Installers who wire offices and homes need an unshielded Cat6 keystone jack. It ends a four-pair solid cable behind a wall plate, surface box or patch panel, and gives the user an RJ45 socket in front. Jacks sit side by side, often in shallow boxes, and are wired on site, one after another. Many ports stay unused for months, so dust must be kept out of them by something that can't get lost. A faulty jack must come out of its panel without a tool. Some cords also carry power.

| Need | Target or limit |
|---|---|
| Yearly volume | 2,000,000 |
| Panel | keystone opening 14.7 × 19.3 mm, sheet 1.5 mm |
| Plug | RJ45 to IEC 60603-7: body 11.68 × 6.6 mm, eight contacts at 1.02 mm |
| Cable | four pairs, solid copper, 22 to 24 AWG, jacket about 6 mm |
| Depth, front face to rear, wired and closed | 33 mm at most |
| Cross-section | 24 × 19 mm at most |
| Mass, complete | 8 g at most |
| Near-end crosstalk loss, mated | 54 dB at 100 MHz, 46 dB at 250 MHz, at least |
| Power | 1.5 A a contact, up to 57 V |
| Life | 750 matings |
| Pull on the patch cord | 50 N without damage |
| Release from the panel | by hand, 20 N at most |
| Wiring | bare hands preferred; otherwise only tools that installers already carry |
| Dust cover | stays on the jack; when open, clear of plug and plug lever, also in a flush wall plate |
| Surroundings | indoors, -10 to 60 °C |
| Fire | parts that hold live metal to UL 94 V-0 |

---

**1. What the brief fixes**

The plug and the panel opening set the front. Three loads shape the rest: a 50 N tug on the cord, the push that seats each wire, and 750 plug strokes on eight small springs. Crosstalk is the hardest target, because the plug itself couples contact 3 to 4 and 5 to 6, and the jack has to cancel that.

**2. Wires end straight behind the socket**

The wire posts stand 8.6 mm high. Above the socket they would make 16 + 8.6 = 24.6 mm, over the 24 mm limit. Lying behind it with the cable leaving sideways, a 16.6 mm row would reach 16 + 16.6 = 32.6 mm. That just fits, but it turns the cable across the next jack. Two rows facing rearward, with the cable between them, take 27.9 mm.

**3. A circuit board joins springs to wires**

One bent strip per contact, from plug to wire, would need fewer joints. But any correction of its crosstalk would mean new die steel. A 1.6 mm FR4 board is to carry plate capacitors in its inner layers, in two stages, and these can be trimmed by changing artwork. The model has only its outline and holes so far.

The springs help in two ways. They stay short, and their feet cross: 2 passes under 3, 4 under 5 and 6 under 7, with 0.6 mm between the metal faces.

**4. Springs sized for the highest plug**

- The springs are phosphor bronze strip, 0.4 mm thick, yielding at 700 MPa.
- The arm is 0.48 mm wide, to run in comb slots of 0.64 mm. The foot widens to 0.8 mm at the knee and 1.1 mm at the root, where the bending moment is greater.
- I estimate 1.05 N on the lowest plug blade and 2.2 N on the highest. The worst section lies in the bend between arm and foot, where the strip is about 0.6 mm wide: 2.2 N × about 4.4 mm ÷ (0.6 × 0.4² / 6) = 605 MPa. The curve raises the peak to an estimated 680 MPa, too near yield to call safe.
- The feet are formed 4.5° or 5.5° open, so the arms rest preloaded against the rear comb.
- Nickel and a gold stripe cover the wiping area.

**5. Forks that cut through the insulation**

Stripping and clamping eight wires is slow, so each wire is pushed into a slit fork of 0.5 mm phosphor bronze, tinned. The slit is 0.4 mm, or 78% of 24 AWG copper and 62% of 22 AWG. With an estimated 19 N from 24 AWG, a tine sees 19 × 2.3 ÷ (0.5 × 0.95² / 6) = 580 MPa, below yield. The notch of the round relief raises that, and the peak has to be worked out. With 34 N from 22 AWG the same sum gives 1,040 MPa, so the tine sets. A fork may then be reused only for the same gauge or a thicker one.

The fork's tail presses into the board, and its shoulders pass the push on to the board and the housing's ledge. A cap with pushers holds the wires down and can seat them. It stops on the post tops, with its pushers 1.1 mm above the slot floors.

**6. The cord's pull stays in one piece**

The plug's catches and the collar that bears on the back of the panel both belong to the housing, so a tug never crosses a snap joint. Two catches, each sheared over 1.5 × 2.4 mm, see 50 ÷ 7.2 = 7 MPa; polycarbonate yields at about 35 MPa in shear.

In front of the panel, a fixed ridge and a sprung latch hold the jack. The latch is 9.5 mm long and 1 mm thick, and a pad stops its tip after 1.4 mm. If only the arm bent, the strain would be 1.5 × 1.0 × 1.4 ÷ 9.5² = 2.3%. The bridge at its root bends too, so the true strain is still to be compared with the grade's limit.

**7. A hinged dust door**

A sliding shutter has nowhere to go: socket and lever slot take 9.8 mm of the 16 mm face and leave 6.2 mm. A loose plug gets lost. A door hinged on the contacts' side leaves the plug's lever free. Its pivots drop behind sills, and the legs of the spring carrier shut them in, so the hinge needs no pin.

**8. Materials and processes at two million a year**

| Piece | Material and process | What it asks of the shape |
|---|---|---|
| Housing | PC V-0, moulded with four slides | 0.5° draft, deep coring, slots open to the rear |
| Terminal block | PC V-0, moulded, straight pull | windows through which steel reaches the hooks and the cap's catches |
| Dust door | PC, moulded | parting through the pivots |
| Stuffer cap | PC V-0, moulded | a window under each barb, so no slide |
| Carrier | PBT-GF30 V-0, moulded | slots, holes and legs along one pull; it has to bear soldering |
| Springs | stamped, formed and plated in strip | inner bend radius 1.2 mm, three thicknesses |
| Forks | stamped and tinned | round relief at the root of the slit |
| Board | etched, laminated, drilled, plated, routed | staggered spring holes |
| Label | PET film, die-cut | round corners; it covers the hook windows |

Solid plastic in a 20.4 × 16.6 × 27.9 mm body would weigh 9.4 cm³ × 1.2 = 11 g, so the mouldings are cored, with many walls at 1.1 mm.

**9. Bought in**

Resin, bronze strip, label film and board laminate. There are no screws or other catalogue parts.

**10. Order of assembly**

1. Slide the open door's pivots into the housing, let them drop, and shut the door.
2. Press four short springs into the carrier, then four long ones.
3. Press the board onto the carrier's two pegs. Wave-solder the eight tails in a pallet that keeps solder out of the fork holes.
4. Press in the eight forks.
5. Slide this unit into the housing from behind. The carrier's legs lead it and lock the hinge.
6. Snap on the terminal block, whose four crush ribs clamp the board.
7. Stick on the label, test the wire map, and pack the cap loose.

**11. Check against the brief**

| Target | Verdict |
|---|---|
| Volume | suited by process; line output to be tested |
| Panel | met: 14.5 mm nose, 19.2 mm across nose and latch, 1.9 mm gap for the sheet, barb holds by at least 0.7 mm |
| Plug | met: the socket is 11.8 × 6.7 mm at its narrow inner end; contacts at 1.02 mm |
| Cable | to be tested; 22 AWG sets the tines, whose remaining grip must be calculated, and the 5.6 mm cap opening pinches the jacket |
| Depth | met: 29.6 mm with the cap on |
| Cross-section | met: 21.5 × 16.6 mm over ridge and latch |
| Mass | met: 6.8 g |
| Crosstalk | to be tested, and at risk. A first estimate gives 55 and 47 dB; a closer one gives 49 to 62 dB and 40 to 48 dB for the middle pairs, depending on plug and termination. The plates must be trimmed on a network analyser |
| Power | to be tested; at an estimated 9 mΩ, 1.5² × 0.009 = 0.02 W a contact. For 57 V, the smallest gaps between springs and in the board's copper aren't worked out yet |
| Life | to be tested. If the highest plug is also lifted through its play, the bends reach an estimated 740 MPa and take a small set, so the strip must get wider there before release |
| Cord pull | met for a straight pull, with 7 MPa in the catches; a slanted pull is to be tested |
| Release | to be tested; estimated 14 to 17 N just behind the panel |
| Wiring | bare hands missed: it takes a punch-down tool, or pliers on the cap. Both are in the installer's kit |
| Dust cover | met on a free nose: at 90° the door's detent is 2.1 mm clear of the socket's edge and its barrel 1.1 mm, and it opens to 197°. In a flush plate it stops at an estimated 100°, to be tested. The nail notch is 3.4 mm wide and lies 0.6 mm to one side of the lever slot, since a 5 mm notch in the middle would open into it; a nail's grip there is to be tested. Keeping fine dust out is missed: the 0.6 mm slit beside the door's spring finger opens into the lever slot. Before release the door must be solid across that slot; a detent that works without the slit has to be worked out, and its hold tested |
| Temperature | to be tested |
| Fire | not shown yet. Housing, block, carrier, cap and the board's laminate are ordered as V-0, but a rating holds only down to its listed thickness. The housing's comb teeth are at most 1.02 − 0.64 = 0.38 mm thick: they need a grade rated for that, or more thickness. The cap holds the live wires down, and plain clear PC would miss V-0 there. Its PC is ordered with a V-0 rating at 0.5 mm, the thickness of its pushers' tips. It is opaque, so the wires' colours are checked before the cap goes on |

The door's new detent is not yet in the model, which still has the slit. Two more points stay open. The door has no return spring, so the user must shut it; the buyer is to say whether that will do. The cap comes off at an estimated 25 N, which lets a jack be rewired but makes the cap a weak strain relief. Once the buyer names the cable's pull, its catches must be squared to suit.

design.py (build123d, millimetres) builds the pieces and their assembly, and ends with product, the parts list, where each made piece names the folder of its shop programs. Its other words: bodies: what moves as one, the first standing still; joins: how the copies of a body hold; joints: a tree, each at 0 in the pose drawn; holds_by: the pair that keeps a setting, or hand, or load; lifted: off the floor for this move; flexible: thin and springy; stops: copies that meet at the end of a range; order: each copy with the way it comes from, and how far; show: about six seconds of the product at work; beside: lies by the product; limbs: a latch, tab or flap that bends as part of its piece; yearly: how many are made in a year; spec: the ratings, loads, sizes and flows of such a product; turn: leaves its place by turning; tools: tool points with their payload.

FILE: design.py
from math import cos, radians, tan

from build123d import *


DRAFT, PLAY, EDGE = 0.5, 0.1, 0.3
WALL = 1.1
CUT = Mode.SUBTRACT

# Housing: z runs back from the socket face, and the panel latch is on +x
NOSE_X, NOSE_W, NOSE_L = 8, 14.5, 9.8  # keystone face 14.5 x 16
BODY_W, BODY_X0, BODY_X1, FLANGE_Z, SEAM = 16.6, -9.2, 11.2, 13.5, 16
RIDGE_W, RIDGE_H, RIDGE_Z, RIDGE_R, PANEL_Z = 12.2, 1.5, 6.2, 0.4, 7.9  # a keystone opening of 14.7 x 19.3 sits between PANEL_Z and the collar
LATCH_W, LATCH_T, LATCH_TIP, LATCH_BARB, NECK_W, NECK_Z = 12.6, 1, 5.6, 0.8, 10, 12
LATCH_ROOT, LATCH_SLIT, STOP_W, STOP_H, LATCH_SWING = 15.1, 0.6, 4, 0.85, 8  # slits free the latch from the flange, and a pad on the nose stops it
SLOPE_R, THROAT_R, CHEEK_R = 3, 0.5, 0.8
TONGUE_MID, TONGUE_TOP, TONGUE_END, TONGUE_L = 1, 11.4, 10.4, 3
ROOM_X, ROOM_W, ROOM_Z, TAIL_ROOM, TAIL_ROOM_W, CORING_W, CORING_Y = 6.95, 12.2, 11.2, 1.1, 13, 1.7, 5.2

# RJ45 socket to IEC 60603-7, whose face is the floor of the door's recess; the plug's lever is on +x, away from the open door
DOOR_SEAT, PORT_W, PORT_H, PORT_ROOF, PORT_DEPTH = 1.2, 11.9, 6.8, -3.8, 9.8
KEY_W, LEVER_W, KEY_STEP, CATCH_T = 6.3, 4.06, 1.5, 2.4
PITCH, COMB_SLOT, COMB_MOUTH, COMB_LEAD, COMB_X, COMB_Z = 1.02, 0.64, 0.9, 0.3, -5.5, 4.5
BAY_X, BAY_W, BAY_Z = -3.1, 10, 5.3
PORT_FLOOR, CATCH_Z = PORT_ROOF + PORT_H, DOOR_SEAT + CATCH_T
PINS = [(3.5 - k) * PITCH for k in range(8)]

# Dust door
HINGE_X, HINGE_Z, BARREL_R, BARREL_W = -6.3, 1.5, 1.4, 10.6
WINDOW_W, WINDOW_H, WINDOW_X, RELIEF_W, MOUTH_Z = 10.8, 3.5, -4.8, 6, 1.35
PIVOT_D, PIVOT_L, PIVOT_LIFT = 1.2, 0.9, 0.5  # each pivot drops behind the sill of its slot, and a leg of the carrier keeps it down
DOOR_W, DOOR_X0, DOOR_X1, DOOR_SWING, NAIL_W, NAIL_Y, NAIL_D = 12.1, -3.9, 6.2, 197, 3.4, -4.3, 1.8  # the nail notch lies beside the lever's slot, to keep dust out of it
FINGER_L, FINGER_SLIT, DETENT_W, DETENT_H, DETENT_Y, DETENT_TIP, DETENT_TOP, RIM = 9, 0.6, 0.7, 0.6, 5.1, 0.9, 1.9, 0.5

# Terminal block: x from the middle between the rows, z from the seam
ROW_MID, ROW_X, ROW_T, DECK = 1.4, 6.4, 4.2, 3.3
POST_SHOULDER, POST_TOP, POST_TIP = 10.2, 11.9, 2
PAIR_Y, SLOT_PITCH, SLOT_W, SLOT_FLOOR = 4.3, 3.2, 0.7, 5.9  # 110 punch-down slots
LIP_Z, LIP_TOP, LIP_MOUTH, WELL_L, WELL_W, HEAD_R = 9.9, 11.3, 2.6, 2.2, 1.2, 0.9
RIB_W, RIB_H, PAD_W = 1.1, 0.4, 2.8
RECESS_W, RECESS_D, RECESS_Z, GROOVE_W, GROOVE_D = 2.4, 1.5, 5.6, 2.2, 0.9
NIB_W, NIB_H, NIB_Z, NIB_RAMP, CORE_W = 1.2, 0.8, 8, 1.2, 1.6  # the cap's catch, and the coring under the forks
HOOK_X, HOOK_W, HOOK_ROOT, HOOK_T, HOOK_BARB, HOOK_LAND, HOOK_Z, HOOK_WINDOW, HOOK_LEAD = -0.2, 4, 1.1, 0.9, 0.45, 0.2, -2.3, 1, 1.3
CRUSH_W, CRUSH_L, CRUSH_H, CRUSH_X, CRUSH_Y = 0.5, 1.2, 0.2, 7.7, 6.4  # ribs that clamp the board
LABEL_L, LABEL_W, LABEL_T, LABEL_R = 15, 7.6, 0.1, 0.5
SLOTS = [pair * PAIR_Y + wire * SLOT_PITCH / 2 for pair in (-1, 1) for wire in (-1, 1)]
ROW_IN, ROW_OUT = ROW_X - ROW_T / 2, ROW_X + ROW_T / 2
RECESS_END, LINTEL_Z = SEAM - TONGUE_L - PLAY, SEAM + HOOK_Z  # heights of the housing's windows for the hooks

# Stuffer cap: its channels run along y, z from its outer face
CAP_L, CAP_H, CAP_MIDDLE_H, CAP_INNER_H, CAP_R = 16.2, 8.3, 8, 6, 0.6
NOTCH_TOP, NOTCH_END, NOTCH_D, NOTCH_R = 2.2, 1.2, 1.7, 0.4
BARB_W, BARB_H, BARB_Z, BARB_L = 1.5, 1.1, 5, 2
PUSHER_T, PUSHER_L, CABLE_W, BRIDGE, TAB_W = 0.6, 0.7, 5.6, 4, 5.6
CAP_STOP = 0.6  # ribs that land on the posts, and leave 1.1 for the wires under notches and pushers
CAP_AT, CAP_TURN = (25.2, -0.2, 0), -93
CAP_IN, CAP_OUT = ROW_IN - PLAY / 2, ROW_OUT + PLAY / 2

# Board, carrier, springs and forks
BOARD_L, BOARD_W, BOARD_T, BOARD_R, BOARD_WAIST = 17.8, 14, 1.6, 0.6, 9.4
SPRING_HOLE, FORK_HOLE, TAIL_OUT = 0.8, 1.2, 0.4
SPRING_T, SPRING_W, KNEE_W, ROOT_W, SPRING_R, SPRING_SLOPE = 0.4, 0.48, 0.8, 1.1, 1.2, 20
REST_X, TIP_Z, TIP_W, TIP_L = -2.2, 4.9, 0.3, 0.4
SHORT_FREE, LONG_FREE = 4.5, 5.5  # degrees of preload against the comb
SHORT, LONG = (4.1, 13.6, PITCH), (5.3, 12.6, -PITCH)  # x of the tail, z of the foot, and its sidestep: the feet cross 2 under 3, 4 under 5, 6 under 7
CARRIER_X0, CARRIER_X1, CARRIER_W, CARRIER_Z, WING_X, WING_W, GRIP = -6.85, 6.6, 9, 14.8, 2.6, 11.9, 0.08
LEG_T, LEG_W, LEG_Y, TOE_W = 1.4, 1.8, 5.43, 1
PEG_D, PEGS = 1.0, [(0, 3.7), (0, -3.7)]
FORK_T, FORK_W, FORK_H, FORK_SLIT, FORK_EYE, FORK_EYE_Z = 0.5, 2.4, 8.4, 0.4, 0.5, 2.5
FORK_TIP, FORK_MOUTH, FORK_V = 2.1, 1.3, 1.1
NEEDLE = [(0.25, -2.3), (0.65, -1.1), (0.65, -0.8), (0.5, 0)]  # half of a fork's press-fit tail
NEEDLE_EYE = [(0.05, -1.7), (0.25, -1.1), (0.25, -0.8), (0.1, 0)]  # half of its eye, between two even webs
SPRING_TAILS = [(x, y + step) for y, (x, _, step) in zip(PINS, 4 * [SHORT, LONG])]
FORK_ROWS = (ROW_MID + ROW_X, ROW_MID - ROW_X)
FORKS = [(x, y) for x in FORK_ROWS for y in SLOTS]
FORK_HALF = [*NEEDLE, (FORK_W / 2, 0), (FORK_W / 2, FORK_EYE_Z), (FORK_TIP / 2, FORK_H)]
FORK_GAP = [(FORK_SLIT / 2, FORK_EYE_Z), (FORK_SLIT / 2, FORK_H - FORK_V), (FORK_MOUTH / 2, FORK_H)]


def lean(height):
    return height * tan(radians(DRAFT))


def drafted(x0, x1, width, z0, z1, ys=(0,), mode=Mode.ADD, r=0):
    """Blocks or pockets that have their size at z0 and narrow toward z1 by the draft."""
    with BuildSketch(Plane((0, 0, z0), x_dir=(1, 0, 0), z_dir=(0, 0, z1 - z0))) as plan:
        with Locations([((x0 + x1) / 2, y if z1 > z0 else -y) for y in ys]):
            Rectangle(abs(x1 - x0), width)
        if r:
            fillet(plan.vertices(), r)
    return extrude(plan.sketch, abs(z1 - z0), taper=DRAFT, mode=mode)


def across(points, width, ys=(0,), mode=Mode.ADD):
    """An outline in x and z, extruded to a width about each y."""
    with BuildSketch(*[Plane.XZ.offset(-y) for y in ys]) as side:
        Polygon(*points, align=None)
    return extrude(side.sketch, width / 2, both=True, mode=mode)


def along(points, length, xs=(0,), mode=Mode.ADD):
    """An outline in y and z, extruded to a length about each x."""
    with BuildSketch(*[Plane.YZ.offset(x) for x in xs]) as end:
        Polygon(*points, align=None)
    return extrude(end.sketch, length / 2, both=True, mode=mode)


def rect(u0, u1, z0, z1):
    return [(u0, z0), (u1, z0), (u1, z1), (u0, z1)]


def even(half, about=0):
    """A symmetric outline from its right half."""
    return [(about + u, z) for u, z in half] + [(about - u, z) for u, z in half[::-1]]


def latch_back(z):
    return BODY_X1 - LATCH_T + lean(LATCH_ROOT - z)


def spring_face(z):
    """x of the face of a spring's arm that the plug's blade wipes."""
    return REST_X + (z - PORT_DEPTH) * tan(radians(SPRING_SLOPE))


def plug_room():
    """The socket, which has its standard size half way in."""
    more = lean(PORT_DEPTH / 2)
    return drafted(PORT_ROOF - more, PORT_FLOOR + more, PORT_W + 2 * more, 0, PORT_DEPTH, mode=Mode.PRIVATE)


def door_pockets():
    """What holds the door opens to the rear: a channel down to each pivot's seat, and the detent's pocket."""
    with BuildPart() as pockets:
        drafted(HINGE_X - LEG_T / 2 - PLAY, HINGE_X + LEG_T / 2 + PLAY, LEG_W + 2 * PLAY, SEAM, HINGE_Z - (PIVOT_D + PLAY) / 2, (LEG_Y, -LEG_Y))
        drafted(DOOR_X1 - 2 * DETENT_H - PLAY, DOOR_X1 + DETENT_H + PLAY, DETENT_W + 6 * PLAY, CATCH_Z, RIM, (DETENT_Y,))
    return pockets.part


def make_housing():
    with BuildPart() as housing:
        # Collar with its flange
        across([(-NOSE_X, NOSE_L), (NOSE_X + lean(NOSE_L), NOSE_L), (NOSE_X + lean(FLANGE_Z), FLANGE_Z), (BODY_X1, FLANGE_Z),
                (BODY_X1, SEAM), (BODY_X0, SEAM), (-NOSE_X, FLANGE_Z)], BODY_W)
        slope, throat, _ = housing.edges().filter_by(Axis.Y).group_by(Axis.Z)[1].sort_by(Axis.X)
        fillet(slope, SLOPE_R)
        fillet(throat, THROAT_R)
        fillet([e for f in housing.faces().filter_by(Axis.Y) for e in f.edges() if e.center().Z < SEAM - PLAY], EDGE)
        # Nose and fixed ridge
        across([(-NOSE_X, 0), (NOSE_X, 0), (NOSE_X + lean(NOSE_L), NOSE_L), (-NOSE_X, NOSE_L)], NOSE_W)
        fillet(housing.edges().group_by(Axis.Z)[0].sort_by(Axis.X)[0], CHEEK_R)
        fillet([e for e in housing.edges() if abs(e.center().Y) > NOSE_W / 2 - PLAY and e.center().Z < NOSE_L - WALL], EDGE)
        tip = -NOSE_X - RIDGE_H
        across([(-NOSE_X, RIDGE_Z), (-NOSE_X, PANEL_Z), (tip, PANEL_Z), (tip, RIDGE_Z + RIDGE_H / 2)], RIDGE_W)
        fillet(housing.edges().filter_by(Axis.Y).group_by(Axis.X)[0], RIDGE_R)
        # Panel latch, and its stop
        drafted(NOSE_X - PLAY, NOSE_X + STOP_H + lean(FLANGE_Z), STOP_W, FLANGE_Z, LATCH_TIP - WALL / 2)
        across(rect(latch_back(LATCH_ROOT) - LATCH_SLIT, BODY_X1, FLANGE_Z, LATCH_ROOT), NECK_W + 2 * LATCH_SLIT, mode=CUT)
        across([(latch_back(NECK_Z), NECK_Z), (BODY_X1, NECK_Z), (BODY_X1, LATCH_ROOT), (latch_back(LATCH_ROOT), LATCH_ROOT)], NECK_W)
        across([(latch_back(NECK_Z), NECK_Z), (latch_back(LATCH_TIP), LATCH_TIP), (BODY_X1 - WALL / 2, LATCH_TIP), (BODY_X1 + LATCH_BARB, PANEL_Z - EDGE),
                (BODY_X1 + LATCH_BARB, PANEL_Z), (BODY_X1, PANEL_Z), (BODY_X1, NECK_Z)], LATCH_W)
        fillet(housing.edges().filter_by(Axis.Y).filter_by_position(Axis.Z, LATCH_ROOT - PLAY, LATCH_ROOT + PLAY).sort_by(SortBy.LENGTH)[-2], EDGE)
        across(rect(latch_back(LATCH_ROOT) - LATCH_SLIT, BODY_X1, LATCH_ROOT, SEAM), LATCH_SLIT, [s * (NECK_W + LATCH_SLIT) / 2 for s in (1, -1)], CUT)
        # Recesses for the block's tongues, and behind them the windows for its hooks, with a lead-in
        across(even([(TONGUE_END / 2 + PLAY, RECESS_END), (TONGUE_TOP / 2 + PLAY, SEAM)], TONGUE_MID), 2 * WALL + PLAY, (BODY_W / 2, -BODY_W / 2), CUT)
        across(even([(HOOK_W / 2 + 2 * PLAY, RECESS_END), (HOOK_W / 2 + 2 * PLAY, LINTEL_Z)], HOOK_X), BODY_W, mode=CUT)
        along(even([(ROOM_W / 2 - PLAY, SEAM - HOOK_LEAD), (ROOM_W / 2 + HOOK_BARB - PLAY, SEAM)]), HOOK_W + 4 * PLAY, (HOOK_X,), CUT)
        # Room under the board, relief for the forks' tails, coring beside the key slot
        drafted(-ROOM_X, ROOM_X, ROOM_W, SEAM, ROOM_Z, mode=CUT)
        for x in FORK_ROWS:
            drafted(x - 2 * FORK_T, x + FORK_T, TAIL_ROOM_W, SEAM, SEAM - TAIL_ROOM, mode=CUT)
        room_x = ROOM_X - lean(SEAM - ROOM_Z)
        drafted(PORT_FLOOR + WALL + PLAY, room_x, CORING_W, ROOM_Z, NAIL_D + WALL, (CORING_Y, -CORING_Y), CUT)
        # Socket: the plug's body, the slots for its latch, and behind the two catches the channel for its nose
        add(plug_room(), mode=CUT)
        across(rect(0, PORT_FLOOR + KEY_STEP, DOOR_SEAT, CATCH_Z), KEY_W, mode=CUT)
        across(rect(0, PORT_FLOOR + 2 * KEY_STEP, DOOR_SEAT, CATCH_Z), LEVER_W, mode=CUT)
        drafted(PORT_FLOOR - PORT_H / 2, room_x, KEY_W + 2 * lean(ROOM_Z - CATCH_Z), ROOM_Z, CATCH_Z, mode=CUT)
        # Bay for the springs, with a comb in its floor for their tips and one in the back wall on which their arms rest; pointed teeth lead them in
        drafted(-room_x, BAY_X, BAY_W, ROOM_Z, BAY_Z, mode=CUT)
        across(rect(COMB_X, BAY_X, COMB_Z, BAY_Z), COMB_SLOT, PINS, CUT)
        across([(spring_face(PORT_DEPTH), PORT_DEPTH), (PORT_ROOF, PORT_DEPTH), (PORT_ROOF, ROOM_Z), (spring_face(ROOM_Z), ROOM_Z)], COMB_SLOT, PINS, CUT)
        for x0, x1, top in ((COMB_X, BAY_X, BAY_Z), (PORT_ROOF, spring_face(ROOM_Z), ROOM_Z)):
            for y in PINS:
                along(even([(COMB_SLOT / 2, top - COMB_LEAD), (COMB_MOUTH / 2, top)], y), x1 - x0, ((x0 + x1) / 2,), CUT)
        # Door recess with a nail notch that reaches behind the door, hinge window, and a slot in each cheek that leads to the pivot's seat
        across(rect(WINDOW_X - PLAY, DOOR_X1 + 2 * PLAY, 0, DOOR_SEAT), DOOR_W + 2 * PLAY, mode=CUT)
        across([(PORT_FLOOR + KEY_STEP + WALL, 0), (DOOR_X1 + WALL, 0), (DOOR_X1 + WALL / 2, NAIL_D), (PORT_FLOOR + KEY_STEP + WALL, NAIL_D)], NAIL_W, (NAIL_Y,), CUT)
        drafted(-NOSE_X - WALL, WINDOW_X, WINDOW_W, 0, WINDOW_H, mode=CUT)
        across(rect(-NOSE_X, HINGE_X, MOUTH_Z, MOUTH_Z + PIVOT_D + PLAY), BARREL_W + 2 * PIVOT_L + 2 * PLAY, mode=CUT)
        add(door_pockets(), mode=CUT)
    return housing.part


def make_dust_door():
    """About its hinge axis."""
    outside, inside, start, end = -BARREL_R, DOOR_SEAT - HINGE_Z, DOOR_X0 - HINGE_X, DOOR_X1 - HINGE_X
    with BuildPart() as door:
        # Barrel with its pivots, and the plate
        with BuildSketch(Plane.XZ):
            Circle(BARREL_R)
            Rectangle(BARREL_R, BARREL_R, align=(Align.MIN, Align.MAX))
        extrude(amount=BARREL_W / 2, both=True)
        Cylinder(PIVOT_D / 2, BARREL_W + 2 * PIVOT_L, rotation=(90, 0, 0))
        across(rect(0, start, outside, inside), BARREL_W)
        across(rect(start, end, outside, inside), DOOR_W)
        across([(-BARREL_R, outside), (BARREL_R, outside), (0, inside), (-BARREL_R, inside)], RELIEF_W, mode=CUT)
        # A slit frees a spring finger, whose detent has a long lead-in and clicks behind the rim of the recess
        tip = DETENT_Y + DETENT_W / 2
        across(rect(end - WALL - FINGER_SLIT, end - WALL, outside, inside), FINGER_L, (tip - FINGER_L / 2,), CUT)
        across(rect(end - WALL - FINGER_SLIT, end, outside, inside), WALL, (tip + WALL / 2,), CUT)
        across([(end + u, z - HINGE_Z) for u, z in ((0, RIM - PLAY), (DETENT_H, DETENT_TIP), (0, DETENT_TOP), (-DETENT_H, DETENT_TOP), (-DETENT_H - PLAY, RIM))], DETENT_W, (DETENT_Y,))
    return door.part


def block_pockets():
    """All that opens downward in the rows: coring whose roof guides the forks into their pockets, and a window under each catch for the cap."""
    core_top, back = SLOT_FLOOR - WALL, ROW_OUT - RECESS_D
    with BuildPart() as pockets:
        drafted(ROW_X - CORE_W / 2, ROW_X + CORE_W / 2, SLOT_PITCH + FORK_W + EDGE, 0, core_top, (PAIR_Y, -PAIR_Y))
        across(even([(CORE_W / 2, 0), (CORE_W / 2, core_top - WALL), (FORK_T / 2, core_top)], ROW_X), BODY_W, mode=Mode.INTERSECT)
        drafted(ROW_X - (FORK_T + EDGE) / 2, ROW_X + (FORK_T + EDGE) / 2, FORK_W + EDGE, 0, BOARD_T + FORK_H + 2 * PLAY, SLOTS)
        drafted(back - PLAY, back + NIB_H + PLAY, NIB_W + 2 * PLAY, 0, NIB_Z + NIB_RAMP)
        # The ramp under the catch lets the cap be pulled off
        across([(back - WALL, NIB_Z), (back, NIB_Z), (back + NIB_H, NIB_Z + NIB_RAMP), (back - WALL, NIB_Z + NIB_RAMP)], RECESS_W, mode=CUT)
        mirror(about=Plane.YZ)
    return pockets.part


def hook_windows():
    """Openings in the deck over the hooks' barbs; the label covers them."""
    x, y = HOOK_X - ROW_MID, ROOM_W / 2 - PLAY / 2 - lean(DECK - HOOK_Z) + HOOK_WINDOW / 2
    return drafted(x - HOOK_W / 2 - PLAY, x + HOOK_W / 2 + PLAY, HOOK_WINDOW, DECK, HOOK_Z - PLAY, (y, -y), Mode.PRIVATE)

def make_terminal_block():
    x0, x1, ceiling = BODY_X0 - ROW_MID, BODY_X1 - ROW_MID, BOARD_T + CRUSH_H - PLAY / 2
    row = [(ROW_T / 2, DECK), (ROW_T / 2 - lean(POST_SHOULDER - DECK), POST_SHOULDER), (POST_TIP / 2, POST_TOP)]
    with BuildPart() as block:
        # Base and two rows with tapered tips
        drafted(x0, x1, BODY_W, 0, POST_TOP)
        across([(x0, 0), (x1, 0), (x1, DECK), *even(row, ROW_X), *even(row, -ROW_X), (x0, DECK)], BODY_W, mode=Mode.INTERSECT)
        fillet(block.edges().filter_by_position(Axis.Z, PLAY, POST_TOP + PLAY), EDGE)
        # Side tongues, and the room for the board and the springs' tails
        across(even([(TONGUE_END / 2, -TONGUE_L), (TONGUE_TOP / 2, 0)], TONGUE_MID - ROW_MID), BODY_W)
        drafted(x0 + WALL, x1 - WALL, BODY_W - 2 * WALL + PLAY, -TONGUE_L, ceiling, mode=CUT)
        for low, high in ((x0 + WALL, -ROW_OUT + EDGE), (-ROW_IN, ROW_IN + EDGE)):
            drafted(low, high, BODY_W - 2 * WALL + PLAY, -TONGUE_L, DECK - WALL, mode=CUT)
        # Wire slots: narrow between pointed lips, with a wider well between the posts' heads
        lips = [s * ROW_X + k * (WELL_L + WALL) / 2 for s in (1, -1) for k in (1, -1)]
        lip = [(SLOT_W / 2, SLOT_FLOOR), (SLOT_W / 2 + lean(LIP_Z - SLOT_FLOOR), LIP_Z), (LIP_MOUTH / 2, LIP_TOP), (LIP_MOUTH / 2, POST_TOP)]
        side = WELL_W / 2 + lean(POST_TOP - SLOT_FLOOR)
        well = [(WELL_W / 2, SLOT_FLOOR), (side, POST_TOP), (side + WALL, POST_TOP), (side + WALL, POST_TOP + WALL)]
        for y in SLOTS:
            along(even(lip, y), WALL, lips, CUT)
            with BuildSketch(Plane.YZ.offset(ROW_X), Plane.YZ.offset(-ROW_X)):
                Polygon(*even(well, y), align=None)
                fillet(vertices().group_by(Axis.Y)[1].sort_by(Axis.X)[1:3], HEAD_R)
            extrude(amount=WELL_L / 2, both=True, mode=CUT)
        back, crest, face, slant = ROW_OUT - RECESS_D, NIB_Z + NIB_RAMP + EDGE, ROOM_W / 2 - PLAY / 2, lean(DECK - HOOK_Z)
        add(hook_windows(), mode=CUT)
        for s in (1, -1):
            # A rib under each slot and a pad between the pairs; in the middle post a groove inside, and outside a recess with the cap's catch
            drafted(s * (ROW_OUT - WALL), s * (ROW_OUT + RIB_H), RIB_W, DECK, SLOT_FLOOR, SLOTS, r=EDGE)
            drafted(s * (ROW_OUT - WALL), s * (ROW_OUT + RIB_H), PAD_W, DECK, RECESS_Z, r=EDGE)
            drafted(s * (ROW_IN - WALL), s * (ROW_IN + GROOVE_D), GROOVE_W, POST_TOP, DECK, mode=CUT)
            drafted(s * back, s * (ROW_OUT + WALL), RECESS_W, POST_TOP, RECESS_Z, mode=CUT)
            across([(s * u, z) for u, z in ((back - PLAY, NIB_Z), (back + NIB_H, NIB_Z), (back + NIB_H, crest), (back + EDGE, POST_TOP), (back - PLAY, POST_TOP))], NIB_W)
            # Tapered hook, whose barb draws the block down by its slope and locks by its square land, and crush ribs on the board
            along([(s * u, z) for u, z in ((face - slant, DECK), (face - HOOK_ROOT, DECK), (face - HOOK_ROOT, DECK - WALL), (face - HOOK_T, -TONGUE_L), (face + 2 * PLAY, -TONGUE_L),
                                           (face + HOOK_BARB, HOOK_Z - EDGE), (face + HOOK_BARB, HOOK_Z - PLAY), (face + HOOK_BARB - HOOK_LAND, HOOK_Z - PLAY),
                                           (face, HOOK_Z + PLAY / 2))], HOOK_W, (HOOK_X - ROW_MID,))
            across(even([(PLAY, ceiling - CRUSH_H), (CRUSH_W / 2, ceiling)], s * CRUSH_X), CRUSH_L, (CRUSH_Y, -CRUSH_Y))
        add(block_pockets(), mode=CUT)
    return block.part


def barb_windows():
    """Openings in the cap's base under its two barbs."""
    with BuildPart() as windows:
        drafted(CAP_OUT - BARB_H - PLAY, CAP_OUT + PLAY, BARB_W + 2 * PLAY, 0, BARB_Z)
        mirror(about=Plane.YZ)
    return windows.part


def make_stuffer_cap():
    with BuildPart() as cap:
        # Base, with an opening that pinches the cable's jacket
        Box(2 * (CAP_OUT + WALL), CAP_L, WALL, align=(Align.CENTER, Align.CENTER, Align.MIN))
        fillet(cap.edges().group_by(Axis.Z)[0], CAP_R)
        with BuildSketch():
            with Locations((0, BRIDGE + CAP_L / 2)):
                SlotOverall(2 * CAP_L, CABLE_W, rotation=90)
        extrude(amount=WALL, mode=CUT)
        # Round tab that closes the trough
        with BuildSketch(Plane.XZ.offset(CAP_L / 2 - WALL)):
            with Locations((0, CAP_INNER_H - TAB_W / 2)):
                Circle(TAB_W / 2)
            Polygon(*even([(TAB_W / 2 + PLAY, WALL), (TAB_W / 2, CAP_INNER_H - TAB_W / 2)]), align=None)
        extrude(amount=WALL)
        for s in (1, -1):
            # A channel for each row with its stop rib, a pusher on either side of each fork, and the barb
            drafted(s * CAP_OUT, s * (CAP_OUT + WALL), CAP_L, WALL, CAP_H)
            drafted(s * CAP_IN, s * (CAP_IN - WALL), CAP_L, WALL, CAP_INNER_H)
            drafted(s * (CAP_OUT + EDGE), s * (CAP_OUT - PUSHER_L), PUSHER_T, WALL, CAP_H - NOTCH_D, SLOTS)
            drafted(s * (CAP_IN - EDGE), s * (CAP_IN + PUSHER_L), PUSHER_T, WALL, CAP_H - NOTCH_D, SLOTS)
            drafted(s * (ROW_X - PUSHER_T / 2), s * (ROW_X + PUSHER_T / 2), CAP_L - 2 * CAP_R, WALL, WALL + CAP_STOP)
            across([(s * u, z) for u, z in ((CAP_OUT + PLAY, BARB_Z), (CAP_OUT - BARB_H, BARB_Z), (CAP_OUT - BARB_H, BARB_Z + EDGE), (CAP_OUT + PLAY, BARB_Z + BARB_L))], BARB_W)
        add(barb_windows(), mode=CUT)
        # Notches over the wire ends and the block's ribs
        with BuildSketch(Plane.YZ):
            for y in SLOTS:
                Polygon(*even([(NOTCH_END / 2, CAP_H - NOTCH_D), (NOTCH_TOP / 2, CAP_H)], y), align=None)
            fillet(vertices().group_by(Axis.Y)[0], NOTCH_R)
            Polygon(*rect(SLOTS[1], SLOTS[2], CAP_MIDDLE_H, CAP_H), align=None)
        extrude(amount=CAP_OUT + WALL, both=True, mode=CUT)
    return cap.part


def make_label():
    with BuildPart() as label:
        with BuildSketch():
            RectangleRounded(LABEL_W, LABEL_L, LABEL_R)
        extrude(amount=LABEL_T)
    return label.part


def board_outline():
    with BuildSketch() as outline:
        with Locations(((BODY_X0 + BODY_X1) / 2, 0)):
            Rectangle(BOARD_L, BOARD_W)
        with Locations([(HOOK_X, s * (BOARD_WAIST + BOARD_W) / 2) for s in (1, -1)]):
            Rectangle(HOOK_W + 1, BOARD_W, mode=CUT)
        fillet(outline.vertices(), BOARD_R)
    return outline.sketch


def make_board():
    with BuildPart() as board:
        with BuildSketch():
            add(board_outline())
            for places, drill in ((SPRING_TAILS, SPRING_HOLE), (FORKS, FORK_HOLE), (PEGS, PEG_D)):
                with Locations(places):
                    Circle(drill / 2, mode=CUT)
        extrude(amount=BOARD_T)
    return board.part


def make_carrier():
    toe_y = LEG_Y + (LEG_W - TOE_W) / 2
    with BuildPart() as carrier:
        # Plate, with wings for the outer springs and for the legs
        drafted(CARRIER_X0, CARRIER_X1, CARRIER_W, SEAM, CARRIER_Z)
        drafted(WING_X, CARRIER_X1, WING_W, SEAM, CARRIER_Z)
        # Two legs lead it into the housing, and their toes shut the door's pivots in; two pegs are pressed into the board
        drafted(HINGE_X - LEG_T / 2, HINGE_X + LEG_T / 2, LEG_W, SEAM, WINDOW_H, (LEG_Y, -LEG_Y))
        drafted(HINGE_X - LEG_T / 2, HINGE_X + LEG_T / 2, TOE_W, SEAM, HINGE_Z + PIVOT_D / 2 + PLAY, (toe_y, -toe_y))
        drafted(CARRIER_X0, HINGE_X + LEG_T / 2, 2 * LEG_Y, SEAM, CARRIER_Z)
        with Locations([(x, y, SEAM) for x, y in PEGS]):
            Cylinder((PEG_D + GRIP) / 2, BOARD_T, align=(Align.CENTER, Align.CENTER, Align.MIN))
        chamfer(carrier.edges().group_by(Axis.Z)[-1], 2 * PLAY)
        # A slot that grips each spring's root, and holes for two forks' tails
        with BuildSketch(Plane.XY.offset(SEAM)):
            with Locations(SPRING_TAILS):
                Rectangle(SPRING_T + PLAY / 2, ROOT_W - GRIP)
            with Locations([(FORK_ROWS[1], y) for y in SLOTS[1:3]]):
                Circle(FORK_HOLE / 2 + PLAY)
        extrude(amount=CARRIER_Z - SEAM, mode=CUT)
    return carrier.part


def spring_path(tail_x, foot_z):
    """Corners of a spring's middle line: its tail, the root and the knee of its foot, and the tip of its arm."""
    arm = [(spring_face(z) - SPRING_T / 2 / cos(radians(SPRING_SLOPE)), z) for z in (foot_z, TIP_Z)]
    return [(tail_x, SEAM + BOARD_T + TAIL_OUT), (tail_x, foot_z), *arm]


def spring(tail_x, foot_z, step):
    """A cantilever from the board, so that the signal's way is short. Its foot steps aside, and widens toward the root for an even stress."""
    path, r = spring_path(tail_x, foot_z), SPRING_R + SPRING_T / 2
    knee = path[2][0] + r * tan(radians(90 - SPRING_SLOPE) / 2)
    plan = [(-NOSE_X, 0, SPRING_W), (spring_face(ROOM_Z), 0, SPRING_W), (knee, 0, KNEE_W), (tail_x - r, step, ROOT_W), (NOSE_X, step, ROOT_W)]
    with BuildPart() as contact:
        with BuildSketch(Plane.XZ):
            with BuildLine():
                FilletPolyline(*path, radius=r)
            trace(line_width=SPRING_T)
        extrude(amount=2 * PITCH, both=True)
        with BuildSketch():
            Polygon(*[(x, y - w / 2) for x, y, w in plan], *[(x, y + w / 2) for x, y, w in plan[::-1]], align=None)
        extrude(amount=2 * SEAM, mode=Mode.INTERSECT)
        # Shoulders that bear on the board, and a pointed tip
        for s in (1, -1):
            along(rect(step + s * SPRING_W / 2, step + s * ROOT_W, SEAM, 2 * SEAM), 2 * SPRING_T, (tail_x,), CUT)
            along([(s * TIP_W / 2, TIP_Z - PLAY), (s * SPRING_W / 2, TIP_Z + TIP_L), (s * SPRING_W / 2, TIP_Z - PLAY)], 2 * NOSE_X, mode=CUT)
    return contact.part


def make_short_contact():
    return spring(*SHORT)


def make_long_contact():
    return spring(*LONG)


def make_wire_fork():
    """Insulation displacement contact, flat in x and y, with its shoulders on y = 0."""
    with BuildPart() as fork:
        with BuildSketch():
            Polygon(*even(FORK_HALF), align=None)
            # The slit grips the copper; the V that parts the insulation keeps its sheared edge, without coining
            Polygon(*even(FORK_GAP), align=None, mode=CUT)
            with Locations((0, FORK_EYE_Z)):
                Circle(FORK_EYE / 2, mode=CUT)
            # The tail's eye closes a little in the board's plated hole
            Polygon(*even(NEEDLE_EYE), align=None, mode=CUT)
        extrude(amount=FORK_T / 2, both=True)
    return fork.part


if __name__ == "__main__":
    short, long, fork = make_short_contact(), make_long_contact(), make_wire_fork()
    assembly = Compound(children=[
        Location((0, 0, 0)) * make_housing(),  # Housing-1
        Location((HINGE_X, 0, HINGE_Z)) * make_dust_door(),  # Dust door-1
        Location((ROW_MID, 0, SEAM)) * make_terminal_block(),  # Terminal block-1
        Location((ROW_MID, 0, SEAM + DECK)) * make_label(),  # Label-1
        Location((0, 0, SEAM)) * make_board(),  # Board-1
        Location((0, 0, 0)) * make_carrier(),  # Carrier-1
        *[Location((0, y, 0)) * short for y in PINS[0::2]],  # Short contact
        *[Location((0, y, 0)) * long for y in PINS[1::2]],  # Long contact
        *[Location((x, y, SEAM + BOARD_T), (0, 0, 90)) * Rotation(90, 0, 0) * fork for x, y in FORKS],  # Wire fork
        Location(CAP_AT, (0, 0, CAP_TURN)) * make_stuffer_cap(),  # Stuffer cap-1
    ])

SPRINGS = [f"{kind} contact-{k}" for kind in ("Short", "Long") for k in range(1, 5)]
WIRE_FORKS = [f"Wire fork-{k}" for k in range(1, 9)]
HINGE = {"at": [HINGE_X, 0, HINGE_Z], "axis": [0, 1, 0]}
product = {
    "name": "Cat6 UTP keystone jack",
    "yearly": 2000000,
    "pieces": {
        "Housing": {"folder": "housing", "material": "PC V0", "finish": "white plastic"},
        "Dust door": {"folder": "dust_door", "material": "PC", "finish": "white plastic"},
        "Terminal block": {"folder": "terminal_block", "material": "PC V0", "finish": "white plastic"},
        "Stuffer cap": {"folder": "stuffer_cap", "material": "PC V0", "finish": "white plastic"},
        "Label": {"folder": "label", "material": "PET", "finish": "white plastic"},
        "Board": {"folder": "board", "material": "FR4", "finish": "green plastic"},
        "Carrier": {"folder": "carrier", "material": "PBT-GF30 V0", "finish": "black plastic"},
        # Springs and forks are C5210 in spring temper, which yields at 700 MPa
        "Short contact": {"folder": "short_contact", "material": "phosphor bronze", "finish": "gold", "flexible": True},
        "Long contact": {"folder": "long_contact", "material": "phosphor bronze", "finish": "gold", "flexible": True},
        "Wire fork": {"folder": "wire_fork", "material": "phosphor bronze", "finish": "tin"},
    },
    "bodies": {"jack": ["Housing-1"], "door": ["Dust door-1"]},
    "joins": [["Terminal block-1", "Housing-1", "snap"], ["Label-1", "Terminal block-1", "glue"],
              *[[c, "Carrier-1", "press"] for c in SPRINGS], *[[c, "Board-1", "solder"] for c in SPRINGS],
              *[[c, "Board-1", "press"] for c in ["Carrier-1", *WIRE_FORKS]]],
    # The door's detent holds it only when shut, and open it swings freely
    "joints": [{"name": "door", "type": "hinge", "on": "jack", "moves": "door", **HINGE,
                "range": [0, DOOR_SWING], "holds_by": ["Dust door-1", "Housing-1"], "lifted": True}],
    "stops": [{"joint": "door", "at": at, "between": ["Dust door-1", "Housing-1"]} for at in (0, DOOR_SWING)],
    # The latch bends along its length and in its bridge to the flange, until it meets the pad on the nose
    "limbs": [{"name": "latch", "of": "Housing-1", "at": [BODY_X1 - LATCH_T / 2, 0, (LATCH_ROOT + SEAM) / 2], "axis": [0, 1, 0], "range": [0, LATCH_SWING],
               "box": [[BODY_X1 - LATCH_T - PLAY, -LATCH_W / 2 - PLAY, LATCH_TIP - PLAY], [BODY_X1 + 2 * LATCH_BARB, LATCH_W / 2 + PLAY, FLANGE_Z - PLAY]]}],
    "order": [
        {"put": ["Housing-1"]},
        {"put": ["Dust door-1"], "turn": {**HINGE, "angle": 120}, "path": [[0, 0, PIVOT_LIFT], [-6, 0, 0]]},
        {"group": "insert", "steps": [
            {"put": ["Carrier-1"]},
            {"put": SPRINGS[:4], "from": [0, 0, -1], "travel": 5},
            {"put": SPRINGS[4:], "from": [0, 0, -1], "travel": 15},
            {"put": ["Board-1"], "from": [0, 0, 1], "travel": 4},  # the eight tails go over a wave, in a pallet that keeps solder out of the forks' holes
            {"put": WIRE_FORKS, "from": [0, 0, 1], "travel": 4}]},
        {"put": ["@insert"], "from": [0, 0, 1], "travel": 16},
        {"put": ["Terminal block-1"], "from": [0, 0, 1], "travel": 15},
        {"put": ["Label-1"], "from": [0, 0, 1], "travel": 10},
        {"put": ["Stuffer cap-1"], "from": [0, 0, 1], "travel": 10}],
    "show": [{"move": {"latch": LATCH_SWING}, "seconds": 0.8}, {"move": {"latch": 0}, "seconds": 0.6},
             {"move": {"door": 120}, "seconds": 2.3}, {"move": {"door": 0}, "seconds": 2.3}],
    "beside": ["Stuffer cap-1"],  # it comes loose, and the installer snaps it on the block over the wires
    "spec": {"mates": [["Housing-1", "keystone jack"], ["Housing-1", "RJ45 jack"]],
             "swap": {"pull": [0, 0, 1], "grip": "Housing-1", "release": "latch", "tools": False},  # the jack first tilts to unhook its ridge
             "amps": {"Short contact-1": 1.5, "Long contact-1": 1.5, "Wire fork-1": 1.5}, "volts": 57, "grams": 6.8},
}
